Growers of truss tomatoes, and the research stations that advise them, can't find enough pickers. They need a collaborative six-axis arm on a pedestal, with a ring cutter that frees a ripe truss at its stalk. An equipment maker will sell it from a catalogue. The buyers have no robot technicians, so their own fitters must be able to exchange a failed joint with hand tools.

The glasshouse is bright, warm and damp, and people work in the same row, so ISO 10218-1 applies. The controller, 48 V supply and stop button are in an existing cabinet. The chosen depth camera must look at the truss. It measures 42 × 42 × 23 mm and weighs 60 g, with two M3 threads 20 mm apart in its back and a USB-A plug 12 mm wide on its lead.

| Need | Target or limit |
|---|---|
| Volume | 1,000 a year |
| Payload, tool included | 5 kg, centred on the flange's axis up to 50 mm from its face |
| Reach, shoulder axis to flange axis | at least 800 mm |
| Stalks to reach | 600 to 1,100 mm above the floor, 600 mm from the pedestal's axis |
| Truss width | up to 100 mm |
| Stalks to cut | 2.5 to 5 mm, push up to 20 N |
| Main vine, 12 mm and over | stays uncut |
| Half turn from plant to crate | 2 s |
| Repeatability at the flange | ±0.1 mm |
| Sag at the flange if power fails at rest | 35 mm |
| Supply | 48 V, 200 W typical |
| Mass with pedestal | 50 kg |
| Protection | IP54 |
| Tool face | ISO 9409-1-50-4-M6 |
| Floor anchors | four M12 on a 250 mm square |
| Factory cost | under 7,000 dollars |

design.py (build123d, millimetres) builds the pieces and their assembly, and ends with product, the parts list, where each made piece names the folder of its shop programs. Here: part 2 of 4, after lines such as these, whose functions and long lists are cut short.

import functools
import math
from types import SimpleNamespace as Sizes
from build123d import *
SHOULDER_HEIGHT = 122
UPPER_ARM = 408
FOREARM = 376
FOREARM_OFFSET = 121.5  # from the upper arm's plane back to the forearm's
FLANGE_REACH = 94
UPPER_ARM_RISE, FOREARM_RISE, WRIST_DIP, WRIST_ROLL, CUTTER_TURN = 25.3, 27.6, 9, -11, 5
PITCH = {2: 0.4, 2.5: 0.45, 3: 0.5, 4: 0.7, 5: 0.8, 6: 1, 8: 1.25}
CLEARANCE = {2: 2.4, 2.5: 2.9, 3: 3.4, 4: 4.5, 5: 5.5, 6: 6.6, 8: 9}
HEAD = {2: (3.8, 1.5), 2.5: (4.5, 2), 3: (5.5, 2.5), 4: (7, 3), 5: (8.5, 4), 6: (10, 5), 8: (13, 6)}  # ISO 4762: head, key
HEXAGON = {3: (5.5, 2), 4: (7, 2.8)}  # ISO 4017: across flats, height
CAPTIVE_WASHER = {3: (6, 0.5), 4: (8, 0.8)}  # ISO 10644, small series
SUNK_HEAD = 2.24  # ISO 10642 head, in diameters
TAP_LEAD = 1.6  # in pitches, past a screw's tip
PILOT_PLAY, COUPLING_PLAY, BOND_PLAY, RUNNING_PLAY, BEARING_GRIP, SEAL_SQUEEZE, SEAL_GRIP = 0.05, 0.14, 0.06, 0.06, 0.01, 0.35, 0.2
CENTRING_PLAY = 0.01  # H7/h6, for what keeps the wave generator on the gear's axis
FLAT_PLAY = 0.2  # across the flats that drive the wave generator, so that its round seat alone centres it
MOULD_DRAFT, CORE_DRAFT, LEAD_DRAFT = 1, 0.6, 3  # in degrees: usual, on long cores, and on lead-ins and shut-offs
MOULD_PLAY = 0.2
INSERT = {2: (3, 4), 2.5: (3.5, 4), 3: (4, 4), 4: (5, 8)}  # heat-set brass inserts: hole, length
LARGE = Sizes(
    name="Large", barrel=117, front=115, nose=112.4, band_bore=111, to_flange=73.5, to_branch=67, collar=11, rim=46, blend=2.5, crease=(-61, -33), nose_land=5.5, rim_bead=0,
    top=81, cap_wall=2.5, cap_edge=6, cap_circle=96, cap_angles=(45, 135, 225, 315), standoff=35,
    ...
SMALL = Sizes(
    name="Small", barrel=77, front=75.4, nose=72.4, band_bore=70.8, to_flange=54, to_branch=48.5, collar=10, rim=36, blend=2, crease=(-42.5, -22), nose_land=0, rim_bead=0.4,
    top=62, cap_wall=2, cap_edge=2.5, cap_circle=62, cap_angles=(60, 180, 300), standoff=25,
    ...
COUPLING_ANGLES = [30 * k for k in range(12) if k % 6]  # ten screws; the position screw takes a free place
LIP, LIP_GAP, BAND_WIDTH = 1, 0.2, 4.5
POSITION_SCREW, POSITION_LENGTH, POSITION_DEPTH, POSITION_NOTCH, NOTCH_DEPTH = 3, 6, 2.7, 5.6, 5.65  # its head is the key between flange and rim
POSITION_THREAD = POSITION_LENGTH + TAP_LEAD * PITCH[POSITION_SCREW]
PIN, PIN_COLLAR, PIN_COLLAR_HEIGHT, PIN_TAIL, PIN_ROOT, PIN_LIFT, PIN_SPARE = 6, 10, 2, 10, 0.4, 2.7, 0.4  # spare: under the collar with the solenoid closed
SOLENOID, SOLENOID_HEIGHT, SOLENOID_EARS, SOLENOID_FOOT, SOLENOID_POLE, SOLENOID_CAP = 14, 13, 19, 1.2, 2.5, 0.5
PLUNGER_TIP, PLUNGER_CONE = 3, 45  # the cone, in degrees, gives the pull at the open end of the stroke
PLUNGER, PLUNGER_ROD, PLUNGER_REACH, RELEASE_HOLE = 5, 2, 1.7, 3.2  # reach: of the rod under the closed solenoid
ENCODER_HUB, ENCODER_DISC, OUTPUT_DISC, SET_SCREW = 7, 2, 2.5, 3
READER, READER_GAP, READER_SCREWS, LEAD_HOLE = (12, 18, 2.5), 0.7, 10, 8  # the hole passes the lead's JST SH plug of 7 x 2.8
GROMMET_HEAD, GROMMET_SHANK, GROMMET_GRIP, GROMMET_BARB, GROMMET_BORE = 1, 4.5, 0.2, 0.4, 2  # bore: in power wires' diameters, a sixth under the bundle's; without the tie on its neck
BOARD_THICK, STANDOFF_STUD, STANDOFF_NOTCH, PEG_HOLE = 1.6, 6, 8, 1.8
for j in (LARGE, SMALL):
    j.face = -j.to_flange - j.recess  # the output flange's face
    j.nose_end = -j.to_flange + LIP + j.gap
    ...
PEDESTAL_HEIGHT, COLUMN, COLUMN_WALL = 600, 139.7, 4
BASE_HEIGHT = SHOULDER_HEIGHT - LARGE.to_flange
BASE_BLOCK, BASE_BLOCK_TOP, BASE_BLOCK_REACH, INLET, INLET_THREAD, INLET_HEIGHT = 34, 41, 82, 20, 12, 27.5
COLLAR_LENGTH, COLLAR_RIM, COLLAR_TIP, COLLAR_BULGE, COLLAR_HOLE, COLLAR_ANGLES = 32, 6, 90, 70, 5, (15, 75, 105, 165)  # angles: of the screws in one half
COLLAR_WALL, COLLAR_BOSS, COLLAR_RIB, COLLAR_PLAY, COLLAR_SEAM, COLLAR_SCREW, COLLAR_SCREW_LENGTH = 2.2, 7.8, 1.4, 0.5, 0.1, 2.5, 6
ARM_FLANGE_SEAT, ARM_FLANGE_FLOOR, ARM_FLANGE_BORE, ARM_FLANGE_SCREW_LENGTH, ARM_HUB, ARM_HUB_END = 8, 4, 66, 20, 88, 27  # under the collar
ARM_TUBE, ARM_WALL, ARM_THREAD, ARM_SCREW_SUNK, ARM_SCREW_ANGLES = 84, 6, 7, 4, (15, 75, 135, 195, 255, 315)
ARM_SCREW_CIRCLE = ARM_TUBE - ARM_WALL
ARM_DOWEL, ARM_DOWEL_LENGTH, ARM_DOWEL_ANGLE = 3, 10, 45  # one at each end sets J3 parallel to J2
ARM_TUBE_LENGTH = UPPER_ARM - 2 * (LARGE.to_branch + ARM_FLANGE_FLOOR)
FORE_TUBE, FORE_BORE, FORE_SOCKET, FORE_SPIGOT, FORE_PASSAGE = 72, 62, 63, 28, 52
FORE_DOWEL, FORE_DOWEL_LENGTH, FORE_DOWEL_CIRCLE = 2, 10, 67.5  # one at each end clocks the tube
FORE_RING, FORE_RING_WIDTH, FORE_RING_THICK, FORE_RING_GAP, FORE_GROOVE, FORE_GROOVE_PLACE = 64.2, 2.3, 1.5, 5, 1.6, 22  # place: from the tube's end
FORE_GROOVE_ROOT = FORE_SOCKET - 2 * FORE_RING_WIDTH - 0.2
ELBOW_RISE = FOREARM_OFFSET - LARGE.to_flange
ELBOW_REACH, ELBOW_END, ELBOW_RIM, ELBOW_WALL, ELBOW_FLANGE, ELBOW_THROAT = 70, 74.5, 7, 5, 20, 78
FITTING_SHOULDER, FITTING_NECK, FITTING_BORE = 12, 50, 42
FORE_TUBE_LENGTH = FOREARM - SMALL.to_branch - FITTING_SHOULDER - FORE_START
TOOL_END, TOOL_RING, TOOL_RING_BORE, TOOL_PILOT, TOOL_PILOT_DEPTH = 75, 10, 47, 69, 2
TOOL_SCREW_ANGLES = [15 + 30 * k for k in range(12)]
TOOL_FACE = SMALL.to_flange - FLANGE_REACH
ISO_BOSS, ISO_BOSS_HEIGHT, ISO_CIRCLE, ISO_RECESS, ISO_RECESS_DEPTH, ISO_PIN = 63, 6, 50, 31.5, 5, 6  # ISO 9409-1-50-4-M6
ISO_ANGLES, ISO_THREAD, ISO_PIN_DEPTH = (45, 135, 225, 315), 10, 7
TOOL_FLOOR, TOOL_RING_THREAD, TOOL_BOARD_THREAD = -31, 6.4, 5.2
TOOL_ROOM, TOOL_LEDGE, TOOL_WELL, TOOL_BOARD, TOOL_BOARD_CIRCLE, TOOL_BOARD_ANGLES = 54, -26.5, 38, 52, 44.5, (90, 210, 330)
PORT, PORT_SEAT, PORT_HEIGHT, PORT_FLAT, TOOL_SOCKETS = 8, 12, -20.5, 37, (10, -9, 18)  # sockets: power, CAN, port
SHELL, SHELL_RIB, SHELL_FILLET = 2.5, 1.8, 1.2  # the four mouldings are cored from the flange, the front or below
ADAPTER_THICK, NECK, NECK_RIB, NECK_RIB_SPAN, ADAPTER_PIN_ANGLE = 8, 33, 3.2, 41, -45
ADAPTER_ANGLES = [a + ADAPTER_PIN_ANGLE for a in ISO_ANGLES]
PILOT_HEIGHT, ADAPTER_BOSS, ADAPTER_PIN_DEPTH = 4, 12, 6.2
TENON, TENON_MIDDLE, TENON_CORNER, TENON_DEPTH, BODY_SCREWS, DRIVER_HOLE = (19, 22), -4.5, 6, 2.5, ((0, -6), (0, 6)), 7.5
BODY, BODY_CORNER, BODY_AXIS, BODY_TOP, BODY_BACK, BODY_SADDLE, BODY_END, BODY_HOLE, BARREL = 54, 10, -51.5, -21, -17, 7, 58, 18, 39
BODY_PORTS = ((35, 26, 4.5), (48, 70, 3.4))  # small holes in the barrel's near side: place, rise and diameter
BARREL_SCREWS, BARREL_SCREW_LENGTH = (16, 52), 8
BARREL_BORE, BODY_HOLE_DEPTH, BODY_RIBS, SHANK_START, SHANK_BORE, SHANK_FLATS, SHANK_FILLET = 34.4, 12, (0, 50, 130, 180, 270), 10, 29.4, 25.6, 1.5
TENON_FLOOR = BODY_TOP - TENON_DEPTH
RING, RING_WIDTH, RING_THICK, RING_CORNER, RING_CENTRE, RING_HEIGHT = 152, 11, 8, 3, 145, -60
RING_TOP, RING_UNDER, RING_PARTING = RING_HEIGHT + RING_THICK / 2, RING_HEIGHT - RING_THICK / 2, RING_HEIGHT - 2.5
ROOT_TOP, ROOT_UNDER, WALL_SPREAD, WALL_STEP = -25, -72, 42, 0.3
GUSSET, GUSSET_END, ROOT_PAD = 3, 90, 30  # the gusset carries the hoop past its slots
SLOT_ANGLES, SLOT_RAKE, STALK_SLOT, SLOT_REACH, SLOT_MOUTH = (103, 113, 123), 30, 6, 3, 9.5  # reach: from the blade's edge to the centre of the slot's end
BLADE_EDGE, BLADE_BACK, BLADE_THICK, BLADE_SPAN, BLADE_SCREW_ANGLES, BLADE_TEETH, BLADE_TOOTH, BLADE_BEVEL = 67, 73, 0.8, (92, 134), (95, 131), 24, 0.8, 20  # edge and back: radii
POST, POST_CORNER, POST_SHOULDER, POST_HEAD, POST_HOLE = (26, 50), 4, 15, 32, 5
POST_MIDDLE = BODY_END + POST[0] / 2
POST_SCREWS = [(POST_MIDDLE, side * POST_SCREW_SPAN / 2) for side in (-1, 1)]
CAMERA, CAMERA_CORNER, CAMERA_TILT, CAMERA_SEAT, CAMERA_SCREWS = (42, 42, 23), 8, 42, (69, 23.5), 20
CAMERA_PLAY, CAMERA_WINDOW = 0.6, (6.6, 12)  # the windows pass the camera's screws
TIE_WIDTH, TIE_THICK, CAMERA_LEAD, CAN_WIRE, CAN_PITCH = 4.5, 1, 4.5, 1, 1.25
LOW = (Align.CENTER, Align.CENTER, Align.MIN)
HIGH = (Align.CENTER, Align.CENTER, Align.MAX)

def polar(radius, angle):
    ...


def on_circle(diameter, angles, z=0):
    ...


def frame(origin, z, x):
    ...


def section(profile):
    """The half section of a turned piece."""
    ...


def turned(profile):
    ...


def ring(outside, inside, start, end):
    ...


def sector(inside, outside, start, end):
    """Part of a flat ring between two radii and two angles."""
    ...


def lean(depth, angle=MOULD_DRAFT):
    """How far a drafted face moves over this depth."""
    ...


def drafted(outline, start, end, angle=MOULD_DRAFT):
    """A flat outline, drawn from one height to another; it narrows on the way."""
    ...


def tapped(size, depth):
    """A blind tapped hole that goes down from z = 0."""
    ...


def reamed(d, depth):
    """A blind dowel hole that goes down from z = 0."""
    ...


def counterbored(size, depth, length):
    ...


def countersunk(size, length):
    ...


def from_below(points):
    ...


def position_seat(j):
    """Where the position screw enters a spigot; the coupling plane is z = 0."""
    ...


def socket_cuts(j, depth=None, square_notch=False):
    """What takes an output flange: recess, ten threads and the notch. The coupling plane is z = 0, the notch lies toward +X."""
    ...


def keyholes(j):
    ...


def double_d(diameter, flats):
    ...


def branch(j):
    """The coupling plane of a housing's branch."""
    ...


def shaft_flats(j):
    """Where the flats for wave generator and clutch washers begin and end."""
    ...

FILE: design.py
# ================================================================ upper arm and forearm
def arm_flange_profile():
    """Its origin is on the coupling plane."""
    j, spigot, socket, bore = LARGE, (LARGE.spigot - COUPLING_PLAY) / 2, ARM_TUBE / 2, ARM_FLANGE_BORE / 2
    return [(bore, -j.recess, 0.5), (spigot, -j.recess, 0.5), (spigot, ARM_FLANGE_SEAT, 0.8), (ARM_HUB / 2, ARM_FLANGE_SEAT), (ARM_HUB / 2, ARM_HUB_END, 0.5),
            (socket, ARM_HUB_END, 0.5), (socket, ARM_FLANGE_FLOOR), (bore, ARM_FLANGE_FLOOR, 0.5)]


COLLAR_SCREW_ANGLES = [a + half for half in (0, 180) for a in COLLAR_ANGLES]
COLLAR_THREAD = COLLAR_SCREW_LENGTH - COLLAR_WALL + TAP_LEAD * PITCH[COLLAR_SCREW]


def make_arm_flange():
    j = LARGE
    with BuildPart() as piece:
        revolve(section(arm_flange_profile()), Axis.Z)
        with Locations(position_seat(j)):
            add(tapped(POSITION_SCREW, POSITION_THREAD), mode=Mode.SUBTRACT)
        with Locations(*on_circle(j.circle, COUPLING_ANGLES)):
            Hole(CLEARANCE[j.bolt] / 2)
        with Locations(*on_circle(j.circle, COLLAR_SCREW_ANGLES, ARM_FLANGE_SEAT)):
            add(tapped(COLLAR_SCREW, COLLAR_THREAD), mode=Mode.SUBTRACT)
        with Locations(*from_below(on_circle(ARM_SCREW_CIRCLE, ARM_SCREW_ANGLES, -j.recess))):
            add(counterbored(3, ARM_SCREW_SUNK, j.recess + ARM_FLANGE_FLOOR), mode=Mode.SUBTRACT)
        with Locations(*on_circle(ARM_SCREW_CIRCLE, [ARM_DOWEL_ANGLE], ARM_FLANGE_FLOOR)):
            Cylinder(ARM_DOWEL / 2, j.recess + ARM_FLANGE_FLOOR, align=HIGH, mode=Mode.SUBTRACT)
    return piece.part


def collar_dome(wall=0):
    """The bulged taper on its rim; with a wall, the room under it."""
    r, top = LARGE.front / 2 - wall, COLLAR_LENGTH - wall
    foot, tip = (r - lean(COLLAR_RIM, LEAD_DRAFT), COLLAR_RIM - wall / 6), ((COLLAR_TIP - wall) / 2, top)
    with BuildPart() as dome:
        with BuildSketch(Plane.XZ) as side:
            with BuildLine():
                Polyline(tip, (0, top), (0, LIP_GAP), (r, LIP_GAP), foot)
                RadiusArc(foot, tip, wall - COLLAR_BULGE)
            make_face()
            fillet(side.vertices().group_by(Axis.Y)[-1].sort_by(Axis.X)[-1], SHELL_FILLET)
        revolve(axis=Axis.Z)
    return dome.part


def collar_room():
    """The hollow of a collar: round the arm flange and the tube, and clear of the screw bosses and their ribs."""
    deep = COLLAR_LENGTH - ARM_FLANGE_SEAT
    with BuildSketch() as boss:
        Circle(COLLAR_BOSS / 2 + lean(deep, CORE_DRAFT))
        Rectangle(2 * COLLAR_BOSS, COLLAR_RIB + 2 * lean(deep, CORE_DRAFT), align=(Align.MIN, Align.CENTER))
    with BuildPart() as room:
        add(collar_dome(COLLAR_WALL))
        with Locations(*[Rot(0, 0, a) * Pos(LARGE.circle / 2, 0) for a in COLLAR_ANGLES]):
            add(drafted(boss.sketch, COLLAR_LENGTH, ARM_FLANGE_SEAT, CORE_DRAFT), mode=Mode.SUBTRACT)
        with Locations((0, 0, COLLAR_RIM)):
            Cylinder((ARM_TUBE + COLLAR_PLAY) / 2, COLLAR_LENGTH - COLLAR_RIM, align=LOW)
    return room.part


def make_collar():
    """One half of the cover over an arm flange's screws; its origin is on the coupling plane."""
    deep = COLLAR_LENGTH - ARM_FLANGE_SEAT - COLLAR_WALL
    with BuildPart() as piece:
        add(collar_dome())
        add(collar_room(), mode=Mode.SUBTRACT)
        split(bisect_by=Plane(origin=(0, COLLAR_SEAM / 2, 0), z_dir=(0, 1, -lean(1, CORE_DRAFT))), keep=Keep.TOP)
        with Locations(*on_circle(LARGE.circle, COLLAR_ANGLES, ARM_FLANGE_SEAT + COLLAR_WALL)):
            Cone(COLLAR_HOLE / 2, COLLAR_HOLE / 2 + lean(deep, CORE_DRAFT), deep, align=LOW, mode=Mode.SUBTRACT)
            Cylinder(CLEARANCE[COLLAR_SCREW] / 2, COLLAR_WALL, align=HIGH, mode=Mode.SUBTRACT)
    return piece.part


def arm_tube_profile():
    outside, inside, seat, length = ARM_TUBE / 2, ARM_TUBE / 2 - ARM_WALL, (ARM_TUBE - 2 * BOND_PLAY) / 2, ARM_HUB_END - ARM_FLANGE_FLOOR + 0.5
    return [(inside, 0), (seat, 0, 0.4), (seat, length), (outside, length + 0.5), (outside, ARM_TUBE_LENGTH - length - 0.5), (seat, ARM_TUBE_LENGTH - length), (seat, ARM_TUBE_LENGTH, 0.4), (inside, ARM_TUBE_LENGTH)]


def make_upper_arm_tube():
    with BuildPart() as piece:
        revolve(section(arm_tube_profile()), Axis.Z)
        with Locations(*from_below(on_circle(ARM_SCREW_CIRCLE, ARM_SCREW_ANGLES)), *on_circle(ARM_SCREW_CIRCLE, [-a for a in ARM_SCREW_ANGLES], ARM_TUBE_LENGTH)):
            add(tapped(3, ARM_THREAD), mode=Mode.SUBTRACT)
        with Locations(*from_below(on_circle(ARM_SCREW_CIRCLE, [ARM_DOWEL_ANGLE])), *on_circle(ARM_SCREW_CIRCLE, [-ARM_DOWEL_ANGLE], ARM_TUBE_LENGTH)):
            add(reamed(ARM_DOWEL, ARM_DOWEL_LENGTH / 2), mode=Mode.SUBTRACT)
    return piece.part


def elbow_body(wall=0):
    """A reducing bend from the large coupling (z = 0) round to the forearm (+X); with a wall, the room inside."""
    big, small, sections = LARGE.front / 2, ELBOW_END / 2, []
    for angle in (0, 30, 60, 90):
        c, s = polar(1, angle)
        inner = Vector(ELBOW_REACH - (ELBOW_REACH - big) * c, 0, ELBOW_RIM + (ELBOW_RISE - small - ELBOW_RIM) * s)
        outer = Vector(ELBOW_REACH - (ELBOW_REACH + big) * c, 0, ELBOW_RIM + (ELBOW_RISE + small - ELBOW_RIM) * s)
        thick = wall and wall + (small - FORE_PASSAGE / 2 - 1 - wall) * s ** 8
        sections.append(Wire.make_circle((inner - outer).length / 2 - thick, Plane((inner + outer) / 2, inner - outer, (inner - outer).cross(Vector(0, 1, 0)))))
    return Solid.make_loft(sections)


ELBOW_MOUTH = frame((ELBOW_REACH, 0, ELBOW_RISE), (1, 0, 0), (0, 1, 0))


def ring_groove(shoulder):
    """Where a snap ring's groove begins and ends, on the spigot that starts at this shoulder."""
    return shoulder + FORE_GROOVE_PLACE, shoulder + FORE_GROOVE_PLACE + FORE_GROOVE


def spigot_corners(shoulder):
    """A spigot for the forearm's tube, from its shoulder to its end."""
    glued, root, (low, high) = FORE_SOCKET / 2 - BOND_PLAY, FORE_GROOVE_ROOT / 2, ring_groove(shoulder)
    return [(glued, shoulder), (glued, low), (root, low), (root, high), (glued, high), (glued, shoulder + FORE_SPIGOT, 0.5)]


def elbow_room(past=0):
    """The cored passage; it runs so far past both faces."""
    with BuildPart() as room:
        add(elbow_body(ELBOW_WALL))
        split(bisect_by=Plane.XY.offset(ELBOW_FLANGE), keep=Keep.TOP)
        with Locations((0, 0, -past)):
            Cylinder(ELBOW_THROAT / 2, ELBOW_FLANGE + past + 4, align=LOW)
        with Locations(ELBOW_MOUTH * Pos(0, 0, -10)):
            Cylinder(FORE_PASSAGE / 2, 10 + BAND_WIDTH + FORE_SPIGOT + past, align=LOW)
    return room.part


def make_elbow():
    with BuildPart() as piece:
        add(elbow_body())
        Cylinder(LARGE.front / 2, ELBOW_RIM, align=LOW)
        with Locations(ELBOW_MOUTH):
            add(turned([(0, 0), (FORE_TUBE / 2, 0), (FORE_TUBE / 2, BAND_WIDTH), *spigot_corners(BAND_WIDTH), (0, BAND_WIDTH + FORE_SPIGOT)]))
        add(elbow_room(), mode=Mode.SUBTRACT)
        with Locations(Rot(180, 0, 0)):  # the bend overhangs the notch, which is milled from the face and so has a flat floor
            add(socket_cuts(LARGE, square_notch=True), mode=Mode.SUBTRACT)
        with Locations(ELBOW_MOUTH * Pos(FORE_DOWEL_CIRCLE / 2, 0, BAND_WIDTH)):
            add(reamed(FORE_DOWEL, FORE_DOWEL_LENGTH / 2), mode=Mode.SUBTRACT)
    return piece.part


def forearm_tube_profile():
    socket, groove, deep, (low, high) = FORE_SOCKET / 2, FORE_RING / 2, FORE_SPIGOT + 1, ring_groove(0)
    end = [(FORE_BORE / 2, deep), (socket, deep), (socket, high), (groove, high), (groove, low), (socket, low), (socket, 0, 0.8), (FORE_TUBE / 2, 0)]
    return end + [(r, FORE_TUBE_LENGTH - z, *chamfer) for r, z, *chamfer in reversed(end)]


def make_forearm_tube():
    with BuildPart() as piece:
        revolve(section(forearm_tube_profile()), Axis.Z)
        with Locations(*from_below([(FORE_DOWEL_CIRCLE / 2, 0, 0)]), (FORE_DOWEL_CIRCLE / 2, 0, FORE_TUBE_LENGTH)):
            add(reamed(FORE_DOWEL, FORE_DOWEL_LENGTH / 2 + 0.5), mode=Mode.SUBTRACT)
    return piece.part


def fitting_profile():
    """Its origin is on the coupling plane; the groove behind the lip is the spanner's gap."""
    j, end = SMALL, FITTING_SHOULDER + FORE_SPIGOT
    spigot = (j.spigot - COUPLING_PLAY) / 2
    return [(FITTING_BORE / 2, -j.recess, 0.5), (spigot, -j.recess, 0.5), (spigot, LIP_GAP), (j.lip / 2, LIP_GAP), (j.lip / 2, LIP), (FITTING_NECK / 2, LIP), (FITTING_NECK / 2, LIP + j.gap),
            (FORE_TUBE / 2, LIP + j.gap), (FORE_TUBE / 2, FITTING_SHOULDER), *spigot_corners(FITTING_SHOULDER), (FORE_PASSAGE / 2, end), (FORE_PASSAGE / 2, FITTING_SHOULDER), (FITTING_BORE / 2, FITTING_SHOULDER - 4)]


def make_forearm_fitting():
    with BuildPart() as piece:
        revolve(section(fitting_profile()), Axis.Z)
        extrude(Pos(0, 0, LIP) * keyholes(SMALL), amount=-SMALL.recess - LIP, mode=Mode.SUBTRACT)
        with Locations(position_seat(SMALL)):
            add(tapped(POSITION_SCREW, POSITION_THREAD), mode=Mode.SUBTRACT)
        with Locations((0, FORE_DOWEL_CIRCLE / 2, FITTING_SHOULDER)):
            add(reamed(FORE_DOWEL, FORE_DOWEL_LENGTH / 2), mode=Mode.SUBTRACT)
    return piece.part


# ================================================================ tool end
def tool_ring_profile():
    j, pilot, seat = SMALL, (TOOL_PILOT - PILOT_PLAY) / 2, -TOOL_RING - TOOL_PILOT_DEPTH
    return [(TOOL_RING_BORE / 2, seat, 0.3), (pilot, seat, 0.3), (pilot, -TOOL_RING + LIP_GAP), (TOOL_END / 2, -TOOL_RING + LIP_GAP, 0.3), (TOOL_END / 2, 0), (j.spigot / 2, 0, 0.3), (j.spigot / 2, -j.recess), (TOOL_RING_BORE / 2, -j.recess, 0.3)]


def make_tool_ring():
    with BuildPart() as piece:
        revolve(section(tool_ring_profile()), Axis.Z)
        add(socket_cuts(SMALL, depth=TOOL_RING), mode=Mode.SUBTRACT)
        with Locations(*on_circle(SMALL.circle, TOOL_SCREW_ANGLES, -SMALL.recess)):
            add(countersunk(2.5, TOOL_RING), mode=Mode.SUBTRACT)
    return piece.part


def tool_shell_profile():
    seat, step, recess = -TOOL_RING - TOOL_PILOT_DEPTH, TOOL_FACE + ISO_BOSS_HEIGHT, TOOL_FACE + ISO_RECESS_DEPTH
    return [(0, recess), (ISO_RECESS / 2, recess), (ISO_RECESS / 2, TOOL_FACE, 0.4), (ISO_BOSS / 2, TOOL_FACE, 0.6), (ISO_BOSS / 2, step), (TOOL_END / 2, step, 1.2), (TOOL_END / 2, -TOOL_RING, 0.3),
            (TOOL_PILOT / 2, -TOOL_RING, 0.3), (TOOL_PILOT / 2, seat), (TOOL_ROOM / 2, seat), (TOOL_ROOM / 2, TOOL_LEDGE), (TOOL_WELL / 2, TOOL_LEDGE), (TOOL_WELL / 2, TOOL_FLOOR), (0, TOOL_FLOOR)]


def make_tool_shell():
    with BuildPart() as piece:
        revolve(section(tool_shell_profile()), Axis.Z)
        with Locations(*on_circle(SMALL.circle, TOOL_SCREW_ANGLES, -TOOL_RING - TOOL_PILOT_DEPTH)):
            add(tapped(2.5, TOOL_RING_THREAD), mode=Mode.SUBTRACT)
        with Locations(*on_circle(TOOL_BOARD_CIRCLE, TOOL_BOARD_ANGLES, TOOL_LEDGE)):
            add(tapped(2.5, TOOL_BOARD_THREAD), mode=Mode.SUBTRACT)
        with Locations(*from_below(on_circle(ISO_CIRCLE, ISO_ANGLES, TOOL_FACE))):
            add(tapped(6, ISO_THREAD), mode=Mode.SUBTRACT)
        with Locations(*from_below(on_circle(ISO_CIRCLE, [0], TOOL_FACE))):
            add(reamed(ISO_PIN, ISO_PIN_DEPTH), mode=Mode.SUBTRACT)
        with Locations(frame((PORT_FLAT, 0, PORT_HEIGHT), (1, 0, 0), (0, 1, 0))):  # M8 x 1 for the tool port
            Cylinder(PORT / 2, 12, align=HIGH, mode=Mode.SUBTRACT)
            Cylinder(PORT_SEAT / 2, 2, align=LOW, mode=Mode.SUBTRACT)
    return piece.part


def make_tool_board():
    with BuildPart() as piece:
        Cylinder(TOOL_BOARD / 2, BOARD_THICK, align=LOW)
        with Locations(*on_circle(TOOL_BOARD_CIRCLE, TOOL_BOARD_ANGLES)):
            Hole(1.35)
    return piece.part


# ================================================================ cutter
CAMERA_AT = frame((CAMERA_SEAT[0], 0, CAMERA_SEAT[1]), (polar(1, CAMERA_TILT)[0], 0, polar(1, CAMERA_TILT)[1]), (0, 1, 0))
BARREL_AT = frame((BODY_END, 0, BODY_AXIS), (-1, 0, 0), (0, 1, 0))  # Z runs from the barrel's mouth to the body's back
BLADE_AT = Pos(RING_CENTRE, 0, RING_TOP)


def tenon_outline(less=0):
    with BuildSketch() as sketch:
        with Locations((TENON_MIDDLE, 0)):
            RectangleRounded(TENON[0] - 2 * less, TENON[1] - 2 * less, TENON_CORNER - less)
    return sketch.sketch


def adapter_room():
    """Cored from the flange's side: pockets in the disc between its bosses, and the neck round the inserts' bosses."""
    hole, length = INSERT[4]
    neck_floor, bore = BODY_TOP + MOULD_PLAY + SHELL, NECK / 2 - SHELL - 0.5
    with BuildSketch() as pockets:
        Circle(ISO_BOSS / 2 - SHELL)
        Circle(NECK / 2, mode=Mode.SUBTRACT)
        for a in [*ADAPTER_ANGLES, ADAPTER_PIN_ANGLE]:
            Rectangle(ISO_BOSS / 2, SHELL, rotation=a, align=(Align.MIN, Align.CENTER), mode=Mode.SUBTRACT)
            with Locations(polar(ISO_CIRCLE / 2, a)):
                Circle(ADAPTER_BOSS / 2, mode=Mode.SUBTRACT)
        fillet(pockets.vertices(), SHELL_FILLET)
    with BuildPart() as disc:
        add(drafted(pockets.sketch, 0, SHELL - ADAPTER_THICK))
        fillet(disc.edges().group_by(Axis.Z)[0], SHELL_FILLET - 0.2)
    with BuildPart() as room:
        with Locations((0, 0, neck_floor)):
            Cone(bore - lean(PILOT_HEIGHT - neck_floor), bore, PILOT_HEIGHT - neck_floor, align=LOW)
        fillet(room.edges().group_by(Axis.Z)[0], SHELL_FILLET)
        add(drafted(tenon_outline(SHELL), neck_floor + SHELL_FILLET, TENON_FLOOR + SHELL))
        with Locations(*[(x, y, TENON_FLOOR) for x, y in BODY_SCREWS]):
            Cone(hole - 0.2, hole - 0.2 - lean(length), length + 0.5, align=LOW, mode=Mode.SUBTRACT)
        add(disc.part)
    return room.part


def make_cutter_adapter():
    pilot, disc, pin, (hole, length) = (ISO_RECESS - MOULD_PLAY) / 2, ISO_BOSS / 2, (ISO_PIN + MOULD_PLAY) / 2, INSERT[4]
    with BuildSketch() as neck:
        Circle(NECK / 2)
        for a in ISO_ANGLES[:2]:
            SlotOverall(NECK_RIB_SPAN, NECK_RIB, rotation=a)
        fillet([v for v in neck.vertices() if math.hypot(v.X, v.Y) < NECK / 2 + 0.1], SHELL_FILLET)
    with BuildPart() as piece:
        revolve(section([(0, PILOT_HEIGHT), (pilot - lean(PILOT_HEIGHT), PILOT_HEIGHT, 0.8), (pilot, 0), (disc, 0), (disc - lean(ADAPTER_THICK), -ADAPTER_THICK, 0.8), (0, -ADAPTER_THICK)]), Axis.Z)
        add(drafted(neck.sketch, -ADAPTER_THICK, BODY_TOP + MOULD_PLAY))
        fillet(piece.faces().filter_by(Plane.XY).sort_by(Axis.Z)[1].inner_wires()[0].edges(), SHELL_FILLET - 0.2)
        add(drafted(tenon_outline(MOULD_PLAY / 2), BODY_TOP + MOULD_PLAY, TENON_FLOOR, LEAD_DRAFT))
        add(adapter_room(), mode=Mode.SUBTRACT)
        with Locations(*on_circle(ISO_CIRCLE, ADAPTER_ANGLES)):
            Cone(CLEARANCE[6] / 2, CLEARANCE[6] / 2 + lean(ADAPTER_THICK), ADAPTER_THICK, align=HIGH, mode=Mode.SUBTRACT)
        with Locations(*on_circle(ISO_CIRCLE, [ADAPTER_PIN_ANGLE])):  # blind, so that the pin can't drop out
            Cone(pin, pin + lean(ADAPTER_PIN_DEPTH, CORE_DRAFT), ADAPTER_PIN_DEPTH, align=HIGH, mode=Mode.SUBTRACT)
        with Locations(*[(x, y, TENON_FLOOR) for x, y in BODY_SCREWS]):
            Cone(hole / 2, hole / 2 - lean(length + 1, CORE_DRAFT), length + 1, align=LOW, mode=Mode.SUBTRACT)
    return piece.part


def saddle_outline(wall=0):
    """The D of the saddle's front, about the barrel's axis."""
    with BuildSketch() as sketch:
        Circle(BODY / 2 - wall)
        Rectangle(BODY - 2 * wall, BODY_TOP - BODY_AXIS - wall, align=(Align.CENTER, Align.MIN))
        fillet(sketch.vertices().group_by(Axis.Y)[-1], BODY_CORNER - wall)
    return sketch.sketch


SADDLE_FRONT = Plane(origin=(BODY_SADDLE, 0, BODY_AXIS), x_dir=(0, 1, 0), z_dir=(1, 0, 0))


def barrel_radius(x):
    return BARREL / 2 + lean(BODY_END - x, CORE_DRAFT)


def barrel_screw_seats():
    """On both sides of the barrel; Z points outward."""
    return [frame((x, side * barrel_radius(x), BODY_AXIS), (0, side, 0), (1, 0, 0)) for x in BARREL_SCREWS for side in (-1, 1)]


def body_room():
    """Cored from the front: the barrel's bore, the hole in the back, and the cells between barrel and saddle."""
    length, bore, hole = BODY_END - BODY_BACK, BARREL_BORE / 2, BODY_HOLE / 2
    floor, mouth = length - SHELL, length - BODY_HOLE_DEPTH
    with BuildSketch() as cells:
        add(saddle_outline(SHELL))
        Circle(barrel_radius(BODY_SADDLE), mode=Mode.SUBTRACT)
        for a in BODY_RIBS:
            Rectangle(BODY, SHELL_RIB, rotation=a, align=(Align.MIN, Align.CENTER), mode=Mode.SUBTRACT)
        with Locations((0, TENON_FLOOR - SHELL - BODY_AXIS)):  # the floor under the adapter's tenon
            Rectangle(TENON[1] + 2 * SHELL, BODY, align=(Align.CENTER, Align.MIN), mode=Mode.SUBTRACT)
        smooth = saddle_outline(SHELL).vertices()
        fillet([v for v in cells.vertices() if all(v.distance_to(other) > 0.01 for other in smooth)], SHELL_FILLET)
    with BuildPart() as socket:
        with BuildSketch(Plane.XZ) as side:
            Polygon((0, 0), (bore + SHANK_FILLET - 0.5, 0), (bore, SHANK_FILLET - 0.5), (bore - lean(floor, CORE_DRAFT), floor), (hole + SHELL, floor), (hole + SHELL - lean(floor - mouth), mouth),
                    (hole + lean(BODY_HOLE_DEPTH), mouth), (hole, length), (0, length), align=None)
            fillet(side.vertices().group_by(Axis.Y)[-2], SHELL_FILLET)
        revolve(axis=Axis.Z)
    with BuildPart() as room:
        add(SADDLE_FRONT * drafted(cells.sketch, 0, BODY_BACK + SHELL - BODY_SADDLE, CORE_DRAFT))
        fillet(room.edges().group_by(Axis.X)[0], SHELL_FILLET - 0.4)
        add(BARREL_AT * socket.part)
    return room.part


def tenon_pocket():
    with BuildPart() as pocket:
        add(drafted(tenon_outline(), BODY_TOP, TENON_FLOOR, LEAD_DRAFT))
        with Locations(*[(x, y, TENON_FLOOR) for x, y in BODY_SCREWS]):
            Cylinder(CLEARANCE[4] / 2, SHELL + 0.5, align=HIGH)
    return pocket.part


def body_moulding():
    with BuildPart() as piece:
        add(SADDLE_FRONT * drafted(saddle_outline(), 0, BODY_BACK - BODY_SADDLE, CORE_DRAFT))
        fillet(piece.faces().sort_by(Axis.X)[0].edges(), SHELL)
        with Locations(BARREL_AT):
            Cone(BARREL / 2, barrel_radius(BODY_SADDLE), BODY_END - BODY_SADDLE, align=LOW)
        add(body_room(), mode=Mode.SUBTRACT)
        add(tenon_pocket(), mode=Mode.SUBTRACT)
    return piece.part


def body_port(x, rise):
    """Where a port enters the barrel; Z points outward."""
    return Pos(x, 0, BODY_AXIS) * Rot(90 - rise, 0, 0) * Pos(0, 0, barrel_radius(x))


BODY_SCREW_GRIP = SHELL + lean(BODY_SADDLE - BODY_SCREWS[0][0], CORE_DRAFT)
DRIVER_REACH = BODY / 2 + BARREL / 2 + 0.5  # from under the saddle to over the barrel


def make_cutter_body():
    with BuildPart() as piece:
        add(body_moulding())
        with Locations(*[(x, y, BODY_AXIS - BODY / 2) for x, y in BODY_SCREWS]):
            Cylinder(DRIVER_HOLE / 2, DRIVER_REACH, align=LOW, mode=Mode.SUBTRACT)
        with Locations(*barrel_screw_seats()):
            add(countersunk(3, 2 * SHELL), mode=Mode.SUBTRACT)
        for x, rise, diameter in BODY_PORTS:
            with Locations(body_port(x, rise)):
                Cylinder(diameter / 2, 4 * SHELL, mode=Mode.SUBTRACT)
    return piece.part


def hoop_radii(more=0):
    return RING / 2 - RING_WIDTH - more, RING / 2 + more

def hoop():
    (inside, outside), up, down = hoop_radii(), lean(RING_TOP - RING_PARTING), lean(RING_PARTING - RING_UNDER)
    with BuildPart() as piece:
        with BuildSketch(Plane.XZ) as side:
            Polygon((inside + down, RING_UNDER), (outside - down, RING_UNDER), (outside, RING_PARTING), (outside - up, RING_TOP), (inside + up, RING_TOP), (inside, RING_PARTING), align=None)
            fillet(side.vertices().group_by(Axis.Y)[-1], RING_CORNER)
            fillet(side.vertices().group_by(Axis.Y)[0], SHELL_FILLET)
        revolve(axis=Axis.Z)
    return Pos(RING_CENTRE, 0) * piece.part


def blade_seats():
    return [BLADE_AT * Pos(p) for p in on_circle(RING - RING_WIDTH, BLADE_SCREW_ANGLES)]


def root_outline():
    """The root, its two wings and the gusset, on the parting."""
    (inside, outside), more = hoop_radii(WALL_STEP), lean(ROOT_TOP - RING_PARTING)
    with BuildSketch() as wings:
        add(sector(inside, outside, GUSSET_END, 180 + WALL_SPREAD))
        add(sector(inside - 1, outside - GUSSET, 0, 180 - WALL_SPREAD), mode=Mode.SUBTRACT)
    with BuildSketch() as sketch:
        with Locations((POST_MIDDLE, 0)):
            Rectangle(POST[0] + 2 * more, POST[1] + 2 * more)
        add(Pos(RING_CENTRE, 0) * wings.sketch)
        fillet([v for v in sketch.vertices() if v.X > BODY_END], SHELL_FILLET)
        fillet(sketch.vertices().group_by(Axis.X)[0], POST_CORNER + more)
    return sketch.sketch


def root_pad(less=0):
    """What the camera's post stands over."""
    with BuildSketch(Plane.XY.offset(ROOT_TOP - less)) as sketch:
        with Locations((POST_MIDDLE, 0)):
            RectangleRounded(POST[0] - 2 * SHELL - MOULD_PLAY - 2 * less, ROOT_PAD - 2 * less, 2 * SHELL - less)
    return sketch.sketch


def stalk_slots():
    """Each is narrowest under the blade, and has a flared mouth."""
    inside, under = hoop_radii()[0], RING_UNDER - 0.5
    with BuildSketch() as slot:
        with Locations(Pos(BLADE_EDGE, 0) * Rot(0, 0, SLOT_RAKE)):
            SlotCenterToCenter(2 * SLOT_REACH, STALK_SLOT + 2 * lean(RING_TOP - under, LEAD_DRAFT))
        with Locations((inside - 1, -lean(BLADE_EDGE - inside - 1, SLOT_RAKE))):
            RegularPolygon(SLOT_MOUTH / 2 + 1, 4)
    with BuildSketch() as slots:
        for a in SLOT_ANGLES:
            add(slot.sketch, rotation=a)
    return drafted(slots.sketch, under, RING_TOP + 0.5, LEAD_DRAFT)


def ring_room():
    """Cored from below: root and wings up to their deck, the hoop's channel, and the stalks' slots."""
    (inside, outside), (hole, length) = hoop_radii(-SHELL), INSERT[2.5]
    spread, deep = WALL_SPREAD - math.degrees(SHELL / outside), RING_TOP - SHELL - ROOT_UNDER
    with BuildPart() as channel:
        with BuildSketch(Plane.XZ) as side:
            with Locations(((inside + outside) / 2, ROOT_UNDER)):
                Trapezoid(outside - inside, deep, 90 - MOULD_DRAFT, align=(Align.CENTER, Align.MIN))
            fillet(side.vertices().group_by(Axis.Y)[-1], SHELL_FILLET)
        revolve(axis=Axis.Z)
        with Locations(*on_circle(RING - RING_WIDTH, BLADE_SCREW_ANGLES, RING_TOP)):
            Cone(INSERT[2][0] + 0.5, INSERT[2][0] + 0.7, INSERT[2][1] + 0.5, align=HIGH, mode=Mode.SUBTRACT)
        add(stalk_slots())
    with BuildPart() as room:
        with BuildSketch(Plane.XY.offset(ROOT_UNDER)) as outline:
            with Locations((BODY_END + SHELL, 0)):
                Rectangle(POST[0] - 2 * SHELL, POST[1] - 2 * SHELL + lean(ROOT_TOP - ROOT_UNDER), align=(Align.MIN, Align.CENTER))
            add(Pos(RING_CENTRE, 0) * sector(inside - WALL_STEP, outside + WALL_STEP, 180 - spread, 180 + spread))
            fillet(outline.vertices(), SHELL - 0.2)
        extrude(amount=ROOT_TOP - SHELL - ROOT_UNDER, taper=MOULD_DRAFT)
        fillet(room.edges().group_by(Axis.Z)[-1], SHELL_FILLET)
        extrude(root_pad(SHELL), amount=SHELL, taper=LEAD_DRAFT)
        with Locations(*[(x, y, ROOT_TOP) for x, y in POST_SCREWS]):
            Cone(hole, hole + 0.2, length + 1.5, align=HIGH, mode=Mode.SUBTRACT)
        add(Pos(RING_CENTRE, 0) * channel.part)
    return room.part


def shank_radius(x):
    return (BARREL_BORE - MOULD_PLAY) / 2 - lean(BODY_END - x, CORE_DRAFT)


def shank():
    """A tube that fits the barrel; its two inner flats hold the inserts."""
    length = BODY_END - SHANK_START
    with BuildPart() as bore:
        add(drafted(double_d(SHANK_BORE, SHANK_FLATS), length, 0, CORE_DRAFT))
        fillet(bore.edges().group_by(Axis.Z)[0], SHANK_FILLET)
    with BuildPart() as piece:
        revolve(section([(0, -1), (BARREL / 2, -1), (BARREL / 2, 0), (shank_radius(BODY_END), 0), (shank_radius(SHANK_START), length, 0.8), (0, length)]), Axis.Z)
        fillet(piece.edges().filter_by(GeomType.CIRCLE).group_by(Axis.Z)[1].sort_by(SortBy.RADIUS)[0], SHANK_FILLET)
        add(bore.part, mode=Mode.SUBTRACT)
    return BARREL_AT * piece.part


def ring_moulding():
    wide, low = polar(hoop_radii(WALL_STEP)[1], WALL_SPREAD)[1], RING_UNDER - 0.5
    with BuildPart() as piece:
        for end in (ROOT_TOP, ROOT_UNDER):
            add(drafted(root_outline(), RING_PARTING, end))
        with BuildSketch(Plane.YZ):  # the wings deepen under the hoop toward the root
            Polygon((-RING, low), (-wide, low), (-POST[1] / 2, ROOT_UNDER), (POST[1] / 2, ROOT_UNDER), (wide, low), (RING, low), (RING, 0), (-RING, 0), align=None)
        extrude(amount=RING_CENTRE + 1, mode=Mode.INTERSECT)
        with BuildSketch(Plane.XZ):  # the gusset falls from the far wing to the hoop
            start = RING_CENTRE - polar(hoop_radii(1)[0], WALL_SPREAD)[0]
            Polygon((start, ROOT_TOP), (RING_CENTRE + 1, RING_HEIGHT - 1), (RING_CENTRE + 1, ROOT_TOP), align=None)
        extrude(amount=-RING, mode=Mode.SUBTRACT)
        split(bisect_by=Plane.YZ.offset(BODY_END), keep=Keep.TOP)
        extrude(root_pad(), amount=SHELL, taper=LEAD_DRAFT)
        add(hoop())
        add(shank())
        add(ring_room(), mode=Mode.SUBTRACT)
        with Locations(*blade_seats()):
            Hole(INSERT[2][0] / 2)
        with Locations(*[(x, y, ROOT_TOP) for x, y in POST_SCREWS]):
            Hole(INSERT[2.5][0] / 2, 2 * INSERT[2.5][1])
    return piece.part


def shank_insert_seats():
    """Each insert lies a little under the shank's round."""
    return [at * Pos(0, 0, shank_radius(at.position.X) - barrel_radius(at.position.X) - 0.2) for at in barrel_screw_seats()]


def make_cutter_ring():
    with BuildPart() as piece:
        add(ring_moulding())
        with Locations(*shank_insert_seats()):
            Cylinder(INSERT[3][0] / 2, 3 * INSERT[3][1], mode=Mode.SUBTRACT)
    return piece.part


def blade_blank():
    """Its origin is the hoop's centre."""
    start, end = BLADE_SPAN
    teeth = [polar(BLADE_EDGE + BLADE_TOOTH * (1 - k % 2), start + k * (end - start) / BLADE_TEETH / 2) for k in range(2 * BLADE_TEETH + 1)]
    with BuildSketch() as sketch:
        with BuildLine():
            back = CenterArc((0, 0), BLADE_BACK, start, end - start)
            Polyline(back @ 0, *teeth, back @ 1)
        make_face()
        with Locations(*on_circle(RING - RING_WIDTH, BLADE_SCREW_ANGLES)):
            Circle(CLEARANCE[2] / 2, mode=Mode.SUBTRACT)
    return sketch.sketch


def make_blade():
    with BuildPart() as piece:
        extrude(blade_blank(), amount=BLADE_THICK, dir=(0, 0, 1))
        Cone(BLADE_EDGE, BLADE_EDGE + BLADE_THICK / lean(1, BLADE_BEVEL), BLADE_THICK, align=LOW, mode=Mode.SUBTRACT)
    return piece.part


def post_skin(wall=0):
    """The post, its shoulders and the head under the camera; with a wall, the room in them."""
    head, shoulder, top = POST_HEAD / 2 - wall, POST_SHOULDER - wall, CAMERA_SEAT[1] + CAMERA[1] / 2
    with BuildPart() as skin:
        with BuildSketch(Plane.XY.offset(ROOT_TOP)):
            with Locations((POST_MIDDLE, 0)):
                RectangleRounded(POST[0] - 2 * wall, POST[1] - 2 * wall, POST_CORNER - wall / 2)
        extrude(amount=top - ROOT_TOP, taper=MOULD_DRAFT)
        with BuildSketch(Plane.YZ):
            Polygon((head, shoulder), (POST[1], shoulder), (POST[1], top), (head - lean(top - shoulder), top), align=None)
            mirror(about=Plane.YZ)
        extrude(amount=RING_CENTRE, mode=Mode.SUBTRACT)
        with BuildSketch(Plane(CAMERA_AT).offset(-wall) * Rot(90, 0, 0)):  # two cheeks are left beside the camera's lower edge
            seat = (CAMERA[0] + CAMERA_PLAY) / 2 + wall
            Polygon((-seat, 0), (seat, 0), (seat + lean(CAMERA[1], LEAD_DRAFT), CAMERA[1]), (-seat - lean(CAMERA[1], LEAD_DRAFT), CAMERA[1]), align=None)
        extrude(amount=CAMERA[1], both=True, mode=Mode.SUBTRACT)
    return skin.part


def post_room():
    """Cored from below, and clear of the two screws' tubes."""
    deep = POST_SHOULDER - ROOT_TOP
    with BuildPart() as room:
        add(post_skin(SHELL))
        fillet([e for e in room.edges() if e.bounding_box().min.Z > ROOT_TOP + 1], SHELL_FILLET)
        with Locations(*[(x, y, ROOT_TOP) for x, y in POST_SCREWS]):
            Cone(POST_HOLE / 2 + SHELL_RIB, POST_HOLE / 2 + SHELL_RIB + lean(deep, CORE_DRAFT), deep, align=LOW, mode=Mode.SUBTRACT)
    return room.part


def camera_screw_seats():
    return [CAMERA_AT * at for at in from_below([(side * CAMERA_SCREWS / 2, 0, -SHELL) for side in (-1, 1)])]


def camera_windows():
    """In the post's back, where the line of each camera screw leaves it."""
    back = BODY_END + lean(POST_SHOULDER - ROOT_TOP) + SHELL / 2
    with BuildSketch() as windows:
        with Locations((0, CAMERA_SEAT[1] - lean(CAMERA_SEAT[0] - back, CAMERA_TILT))):
            with GridLocations(CAMERA_SCREWS, 0, 2, 1):
                SlotOverall(*CAMERA_WINDOW[::-1], rotation=90)
    return Plane.YZ * drafted(windows.sketch, BODY_END - SHELL, BODY_END + 2 * SHELL)


def bracket_moulding():
    deep = POST_SHOULDER - ROOT_TOP - SHELL
    with BuildPart() as piece:
        add(post_skin())
        add(post_room(), mode=Mode.SUBTRACT)
        with Locations(*[(x, y, ROOT_TOP + SHELL) for x, y in POST_SCREWS]):
            Cone(POST_HOLE / 2, POST_HOLE / 2 + lean(deep, CORE_DRAFT), deep, align=LOW, mode=Mode.SUBTRACT)
            Cylinder(CLEARANCE[2.5] / 2, SHELL, align=HIGH, mode=Mode.SUBTRACT)
        add(camera_windows(), mode=Mode.SUBTRACT)
    return piece.part


def make_camera_bracket():
    with BuildPart() as piece:
        add(bracket_moulding())
        with Locations(*camera_screw_seats()):
            Cylinder(CLEARANCE[3] / 2, SHELL, align=HIGH, mode=Mode.SUBTRACT)
    return piece.part


# ================================================================ bought parts
@functools.cache
def socket_screw(size, length):
    head, key = HEAD[size]
    with BuildPart() as piece:
        revolve(section([(0, -length), (size / 2, -length, 0.12 * size), (size / 2, 0), (head / 2, 0), (head / 2, size, 0.1 * size), (0, size)]), Axis.Z)
        with BuildSketch(Plane.XY.offset(size)):
            RegularPolygon(key / 2, 6, major_radius=False)
        extrude(amount=-0.55 * size, mode=Mode.SUBTRACT)
    return piece.part


@functools.cache
def sunk_screw(size, length):
    head = SUNK_HEAD * size / 2
    with BuildPart() as piece:
        revolve(section([(0, -length), (size / 2, -length, 0.1 * size), (size / 2, size / 2 - head), (head, 0), (0, 0)]), Axis.Z)
        with BuildSketch():
            RegularPolygon(0.32 * size, 6, major_radius=False)
        extrude(amount=-0.44 * size, mode=Mode.SUBTRACT)
    return piece.part


def hexagon(flats, height):
    with BuildPart() as piece:
        with BuildSketch():
            RegularPolygon(flats / 2, 6, major_radius=False)
        extrude(amount=height)
    return piece.part


def coupling_screw(j):
    """A hexagon screw with a captive washer, which bridges the keyhole's slot; its origin is under the washer."""
    r, (washer, thick) = j.bolt / 2, CAPTIVE_WASHER[j.bolt]
    with BuildPart() as piece:
        revolve(section([(0, thick - j.bolt_length), (r, thick - j.bolt_length, 0.12 * j.bolt), (r, 0), (washer / 2, 0), (washer / 2, thick), (0, thick)]), Axis.Z)
        with Locations((0, 0, thick)):
            add(hexagon(*HEXAGON[j.bolt]))
    return piece.part


def set_screw(size, length):
    """ISO 4026; its origin is on its top face."""
    with BuildPart() as piece:
        revolve(section([(0, -length), (size / 2, -length, 0.12 * size), (size / 2, 0), (0, 0)]), Axis.Z)
        with BuildSketch():
            RegularPolygon(size / 4, 6, major_radius=False)
        extrude(amount=-0.4 * size, mode=Mode.SUBTRACT)
    return piece.part


def insert(size):
    hole, length = INSERT[size]
    return ring(hole, size, -length, 0)


def circlip(j):
    r = j.clip_groove / 2
    with BuildPart() as piece:
        with BuildSketch():
            with Locations((0, -0.2 * j.clip_back)):
                Circle(r + 0.8 * j.clip_back)
            with Locations((0, r + j.clip_lug / 2 - 1)):
                RectangleRounded(2 * j.clip_lug + 1.5, j.clip_lug + 1, 1.7)
            Circle(r, mode=Mode.SUBTRACT)
            Rectangle(1.5, 2 * r, align=(Align.CENTER, Align.MIN), mode=Mode.SUBTRACT)
            with Locations(*[(side * (j.clip_lug + 1.5) / 2, r + j.clip_lug / 2 - 0.5) for side in (-1, 1)]):
                Circle(0.85, mode=Mode.SUBTRACT)
        extrude(amount=j.clip)
    return piece.part


def snap_ring():
    with BuildPart() as piece:
        with BuildSketch():
            Circle(FORE_RING / 2)
            Circle(FORE_RING / 2 - FORE_RING_WIDTH, mode=Mode.SUBTRACT)
            Rectangle(FORE_RING, FORE_RING_GAP, align=(Align.MIN, Align.CENTER), mode=Mode.SUBTRACT)
        extrude(amount=FORE_RING_THICK)
    return piece.part


def wave_spring(outside, inside, strip, height):
    """Three waves, at their fitted height."""
    ramp, crest = inside / 4.5, height - strip
    with BuildPart() as flank:
        revolve(Rot(0, 0, -30) * section([(inside / 2, 0), (outside / 2, 0), (outside / 2, height), (inside / 2, height)]), Axis.Z, 60)
        with BuildSketch(Plane.YZ):
            Polygon((-outside, 0), (-ramp, 0), (ramp, crest), (outside, crest), (outside, height), (ramp, height), (-ramp, strip), (-outside, strip), align=None)
        extrude(amount=outside, mode=Mode.INTERSECT)
    wave = [flank.part, Rot(0, 0, 60) * flank.part.mirror(Plane.XZ)]
    with BuildPart() as piece:
        with PolarLocations(0, 3):
            add(wave)
    return piece.part


def standoff(length):
    """M3, with a stud below and a thread above."""
    with BuildPart() as piece:
        add(hexagon(HEXAGON[3][0], length))
        Cylinder(1.5, STANDOFF_STUD, align=HIGH)
        with Locations((0, 0, length)):
            Cylinder(1.5, 8, align=HIGH, mode=Mode.SUBTRACT)
    return piece.part


def dowel(d, length):
    return turned([(0, 0), (d / 2, 0, d / 10), (d / 2, length, d / 10), (0, length)])


def bearing_ring(size, inner):
    bore, outside, width = size
    r, back = (bore + 0.32 * (outside - bore) + RUNNING_PLAY * (not inner)) / 2, (bore if inner else outside) / 2
    return turned([(back, 0), (r, 0), (r, width / 2 - 1), (r - 0.5, width / 2), (r, width / 2 + 1), (r, width), (back, width)])


def shaft_seal(size):
    """Its origin is on its back; the lip leans toward the grease."""
    r, outside, width = size[0] / 2, (size[1] + SEAL_GRIP) / 2, size[2]
    return turned([(r + 0.7, 0), (outside, 0), (outside, width), (outside - 0.9, width), (outside - 0.9, 1), (r + 1.4, 1), (r + 0.7, width - 0.4), (r - SEAL_SQUEEZE, width - 0.9)])


def stator(j):
    start, end = j.stack
    with BuildPart() as piece:
        with BuildSketch(Plane.XY.offset(start - j.coil)):
            with PolarLocations((j.stator + j.stator_bore) / 4 - 0.2, j.slots):
                RectangleRounded((j.stator - j.stator_bore) / 2 - 2.6, math.pi * j.stator_bore / j.slots - 0.8, 1.2)
        extrude(amount=end - start + 2 * j.coil)
        add(ring(j.stator - BOND_PLAY, j.stator_bore, start, end))
    return piece.part


def race_corners(j, play):
    """The V between the rings of the crossed-roller bearing, from its front."""
    r, middle, half = j.spline / 2 + play, j.race_front + 0.6 * j.race, 2.5
    return [(r, middle - half), (r + half, middle), (r, middle + half)]


def gear_holes(j, angles, diameter):
    with BuildSketch(Plane.XY.offset(j.face)) as sketch:
        with Locations(*on_circle(diameter, angles)):
            Circle(CLEARANCE[j.gear_screw] / 2)
    return sketch.sketch


def outer_race(j):
    r, back = j.spline / 2 + RUNNING_PLAY, j.web - j.brim
    with BuildPart() as piece:
        revolve(section([(r + 2, j.race_front), ((j.gear - CENTRING_PLAY) / 2, j.race_front), ((j.gear - CENTRING_PLAY) / 2, back), (r, back), *race_corners(j, RUNNING_PLAY)[::-1], (r, j.race_front + 3), (r + 2, j.race_front + 3)]), Axis.Z)
        extrude(gear_holes(j, j.gear_angles, j.gear_circle), amount=-j.face, mode=Mode.SUBTRACT)
    return piece.part


def output_seal(j):
    r, z = j.spline / 2, j.race_front
    return turned([(r + 0.6, z), (r + 2 + RUNNING_PLAY, z), (r + 2 + RUNNING_PLAY, z + 3), (r + 1.3, z + 3), (r + 1.3, z + 1), (r + 0.7, z + 2.4), (r - SEAL_SQUEEZE, z + 2)])


def inner_race(j):
    bore, back = j.pitch_circle / 2 + 0.8, j.web - j.brim - 0.5
    with BuildPart() as piece:
        revolve(section([(bore, j.spline_back), (j.spline / 2, j.spline_back), *race_corners(j, 0), (j.spline / 2, back), (bore, back)]), Axis.Z)
        with Locations(*on_circle(j.spline_circle, j.spline_angles, j.spline_back)):
            Cylinder(j.gear_screw / 2, 2.6 * j.gear_screw, align=LOW, mode=Mode.SUBTRACT)
    return piece.part


def circular_spline(j):
    with BuildPart() as piece:
        add(ring(j.spline - 0.03, j.pitch_circle + 0.1, j.spline_front, j.spline_back))
        extrude(gear_holes(j, j.spline_angles, j.spline_circle), amount=-j.face, mode=Mode.SUBTRACT)
    return piece.part


def flexspline(j):
    teeth, front, brim = j.pitch_circle / 2, j.spline_front + 0.5, j.spline / 2 + 0.5
    with BuildPart() as piece:
        revolve(section([(teeth - 1, front), (teeth, front), (teeth, j.spline_back), (teeth - 0.4, j.spline_back + 1), (teeth - 0.4, j.web - 1.4), (brim, j.web - 1.4), (brim, j.web - j.brim),
                         ((j.gear - CENTRING_PLAY) / 2, j.web - j.brim), ((j.gear - CENTRING_PLAY) / 2, j.web, 0.3), (brim, j.web), (brim, j.web - 0.8), (teeth - 1, j.web - 0.8)]), Axis.Z)
        extrude(gear_holes(j, j.gear_angles, j.gear_circle), amount=-j.face, mode=Mode.SUBTRACT)
    return piece.part


def wave_generator(j):
    (front, back), r, recess = shaft_flats(j)[0], j.pitch_circle / 2 - 1.05, j.shaft_end / 2 + 5.5
    with BuildPart() as piece:
        revolve(section([(0, j.wave_hub), (recess, j.wave_hub), (recess, front), (r, front), (r, j.spline_back), (j.shaft_end / 2 + 3, j.spline_back), (j.shaft_end / 2 + 3, back), (0, back)]), Axis.Z)
        extrude(double_d(j.shaft_end, j.flats + FLAT_PLAY), amount=j.face, mode=Mode.SUBTRACT)
    return piece.part


def motor_encoder_ring(j):
    with BuildPart() as piece:
        with BuildSketch():
            Circle(j.encoder / 2)
            add(double_d(j.shaft_end, j.flats + RUNNING_PLAY), mode=Mode.SUBTRACT)
        extrude(amount=ENCODER_DISC)
    return piece.part


def output_encoder_ring(j):
    bore, hub = j.tube_step / 2, j.set_screw[0]
    with BuildPart() as piece:
        revolve(section([(bore, 0), (j.encoder / 2, 0), (j.encoder / 2, OUTPUT_DISC), (hub, OUTPUT_DISC), (hub, ENCODER_HUB), (bore, ENCODER_HUB)]), Axis.Z)
        with Locations(frame(j.set_screw, (1, 0, 0), (0, 1, 0))):
            Cylinder(SET_SCREW / 2, hub, align=HIGH, mode=Mode.SUBTRACT)
    return piece.part


def reader(hole, tab):
    """An encoder's read head; its origin is between its screws."""
    with BuildPart() as piece:
        with BuildSketch():
            with Locations((-2.5, -tab / 2)):
                RectangleRounded(READER[0], READER[1] + tab, 2)
            with GridLocations(0, READER_SCREWS, 1, 2):
                Circle(hole / 2, mode=Mode.SUBTRACT)
        extrude(amount=READER[2])
    return piece.part


def plunger_side(play, back):
    """From the cone's tip on the pole to the back."""
    tip, r = (PLUNGER_TIP - play) / 2, (PLUNGER - play) / 2
    return [(tip, SOLENOID_POLE), (r, SOLENOID_POLE + (r - tip) / math.tan(math.radians(PLUNGER_CONE / 2))), (r, back)]


def solenoid():
    """Its fixed pole lies on the pin's side; the rod passes through it. A steel can and a steel sleeve round the plunger close the flux, and the cap that stops the plunger is brass."""
    under_cap = SOLENOID_HEIGHT - SOLENOID_CAP
    with BuildPart() as piece:
        Cylinder(SOLENOID / 2, SOLENOID_HEIGHT, align=LOW)
        with BuildSketch():
            SlotCenterToCenter(SOLENOID_EARS, 5.5)
        extrude(amount=SOLENOID_FOOT)
        with GridLocations(SOLENOID_EARS, 0, 2, 1):
            Hole(CLEARANCE[2.5] / 2)
        Hole(PLUNGER_ROD / 2 + 0.1)
        Cylinder(PIN / 2 + 0.3, SOLENOID_FOOT, align=LOW, mode=Mode.SUBTRACT)
        revolve(section([(0, SOLENOID_POLE), *plunger_side(0, under_cap), (0, under_cap)]), Axis.Z, mode=Mode.SUBTRACT)
    return piece.part


def plunger():
    """Drawn closed on the pole. Its non-magnetic rod pushes the brake pin, and its tail is the hand release."""
    rod, back = PLUNGER_ROD / 2, SOLENOID_HEIGHT - SOLENOID_CAP - PIN_LIFT
    return turned([(0, -PLUNGER_REACH), (rod, -PLUNGER_REACH), (rod, SOLENOID_POLE), *plunger_side(RUNNING_PLAY, back), (rod, back), (rod, SOLENOID_HEIGHT), (0, SOLENOID_HEIGHT)])


def wire_bush(j):
    r = j.tube_bore / 2
    return turned([(r - 0.6, -6), (r - BOND_PLAY, -6, 0.3), (r - BOND_PLAY, 0), (j.tube_step / 2 - 0.1, 0), (j.tube_step / 2 - 0.1, 0.8), (r - 0.6, 0.8, 0.3)])


def grommet(j, wire):
    """Its origin is under the head; the barb catches behind the board."""
    bore, shank, head = GROMMET_BORE * wire / 2, (j.tube_bore + GROMMET_GRIP) / 2, j.tube_step / 2
    return turned([(bore, -GROMMET_SHANK, 0.3), (shank - 0.5, -GROMMET_SHANK), (shank + GROMMET_BARB, -BOARD_THICK - 0.6), (shank + GROMMET_BARB, -BOARD_THICK), (shank, -BOARD_THICK), (shank, 0),
                   (head, 0), (head, GROMMET_HEAD, 0.3), (bore, GROMMET_HEAD, 0.3)])


def inlet():
    with BuildPart() as piece:
        revolve(section([(0, -10), (INLET / 2, -10), (INLET / 2, 0), (11, 0), (11, 18, 0.6), (9, 18), (9, 8), (0, 8)]), Axis.Z)
        add(hexagon(24, 4))
        with Locations((0, 0, 8)):
            with PolarLocations(4.5, 4):
                Cylinder(1, 7, align=LOW)
    return piece.part


def tool_port():
    with BuildPart() as piece:
        revolve(section([(0, -9), (PORT / 2, -9), (PORT / 2, 0), (5.3, 0), (5.3, 8, 0.8), (0, 8)]), Axis.Z)
        with Locations((0, 0, 1.5)):
            with PolarLocations(5.4, 16):  # the knurl of its dust cap
                Box(0.6, 0.6, 7, rotation=(0, 0, 45), align=LOW, mode=Mode.SUBTRACT)
    return piece.part


def camera():
    with BuildPart() as piece:
        with BuildSketch():
            RectangleRounded(*CAMERA[:2], CAMERA_CORNER)
        extrude(amount=CAMERA[2])
        with BuildSketch(Plane.XY.offset(CAMERA[2])):
            RectangleRounded(CAMERA[0] - 4, CAMERA[1] - 4, CAMERA_CORNER - 2)
        extrude(amount=-0.5, mode=Mode.SUBTRACT)
        with Locations(*[(side * 9, 0, CAMERA[2] - 2) for side in (-1, 1)]):
            Cylinder(4.5, 2, align=LOW, mode=Mode.SUBTRACT)
        with GridLocations(CAMERA_SCREWS, 0, 2, 1):
            Cylinder(1.5, 4.5, align=LOW, mode=Mode.SUBTRACT)
    return piece.part


def camera_plug():
    with BuildPart() as piece:
        with BuildSketch(Plane.YZ):
            with Locations((0, 4)):
                RectangleRounded(16, 8, 2)
        extrude(amount=28)
        with Locations((28, 0, 4)):
            Box(12, 12, 4.5, align=(Align.MIN, Align.CENTER, Align.CENTER))
    return piece.part


def tie(tube, loop, swing, tail):
    """A cable tie round a tube along Z and the lead that lies on its +X side; its second turn hangs loose, swung about the head."""
    lead = tube / 2 + CAMERA_LEAD / 2 + 0.1
    head = lead + CAMERA_LEAD / 2 + 0.1
    with BuildSketch() as bundle:
        with BuildLine():
            lean = math.degrees(math.acos((tube - CAMERA_LEAD - 0.2) / 2 / lead))
            round_tube = CenterArc((0, 0), tube / 2, lean, 360 - 2 * lean)
            round_lead = CenterArc((lead, 0), head - lead, -lean, 2 * lean)
            Line(round_tube @ 1, round_lead @ 0)
            Line(round_lead @ 1, round_tube @ 0)
        make_face()
    with BuildPart() as piece:
        with BuildSketch():
            add(offset(bundle.sketch, TIE_THICK, mode=Mode.PRIVATE))
            add(bundle.sketch, mode=Mode.SUBTRACT)
        extrude(amount=TIE_WIDTH / 2, both=True)
        with BuildSketch(Plane(Pos(head + 3, 0, 0) * Rot(*swing))):
            with Locations((-loop[0], 0)):
                Ellipse(*loop)
                Ellipse(loop[0] - TIE_THICK, loop[1] - TIE_THICK, mode=Mode.SUBTRACT)
        extrude(amount=TIE_WIDTH / 2, both=True)
        with Locations((head + 0.3, 0, 0)):
            Box(4, 7, 8, align=(Align.MIN, Align.CENTER, Align.CENTER))
        if tail:
            with Locations(Pos(head + 3, 0, 0) * Rot(0, -16, 0)):
                Box(TIE_THICK, TIE_WIDTH, tail, align=HIGH)
    return piece.part


def heading(angle):
    return Vector(polar(1, angle)[0], 0, polar(1, angle)[1])


UP, BACK = Vector(0, 0, 1), Vector(0, 1, 0)
along_arm, along_forearm, along_wrist = heading(180 - UPPER_ARM_RISE), heading(FOREARM_RISE), heading(-WRIST_DIP)
toward_flange = heading(-WRIST_DIP - 90).rotate(Axis((0, 0, 0), along_wrist), WRIST_ROLL)
centre_1 = Vector(0, 0, PEDESTAL_HEIGHT + SHOULDER_HEIGHT)
centre_2 = centre_1 - BACK * (LARGE.to_flange + LARGE.to_branch)
centre_3 = centre_2 + along_arm * UPPER_ARM
centre_4 = centre_3 + BACK * FOREARM_OFFSET + along_forearm * FOREARM
centre_5 = centre_4 - BACK * (SMALL.to_flange + SMALL.to_branch)
centre_6 = centre_5 + along_wrist * (SMALL.to_flange + SMALL.to_branch)

SIZE = [LARGE] * 3 + [SMALL] * 3
HOUSING = [frame(centre_1, UP, -BACK), frame(centre_2, -BACK, along_arm), frame(centre_3, -BACK, -along_arm),
           frame(centre_4, BACK, -along_forearm), frame(centre_5, -along_wrist, BACK), frame(centre_6, -toward_flange, -along_wrist)]
BRANCH = [at * branch(j) for at, j in zip(HOUSING, SIZE)]
BASE_AT = frame((0, 0, PEDESTAL_HEIGHT), UP, BACK)
ELBOW_AT = frame(centre_3 + BACK * LARGE.to_flange, BACK, along_forearm)
CUTTER_AT = frame(centre_6 + toward_flange * FLANGE_REACH, -toward_flange, along_wrist) * Rot(0, 0, CUTTER_TURN)
TOOL_END_AT = CUTTER_AT * Pos(0, 0, -TOOL_FACE) * Rot(0, 0, -45)
SOCKET = [BASE_AT * Pos(0, 0, BASE_HEIGHT), BRANCH[0], ELBOW_AT * Rot(180, 0, 0), BRANCH[4], BRANCH[5], TOOL_END_AT]  # what each output flange is coupled to
OUTPUT = [at * Pos(0, 0, j.to_flange) for at, j in zip(SOCKET, SIZE)]
FORE_TUBE_AT = ELBOW_AT * ELBOW_MOUTH * Pos(0, 0, BAND_WIDTH)
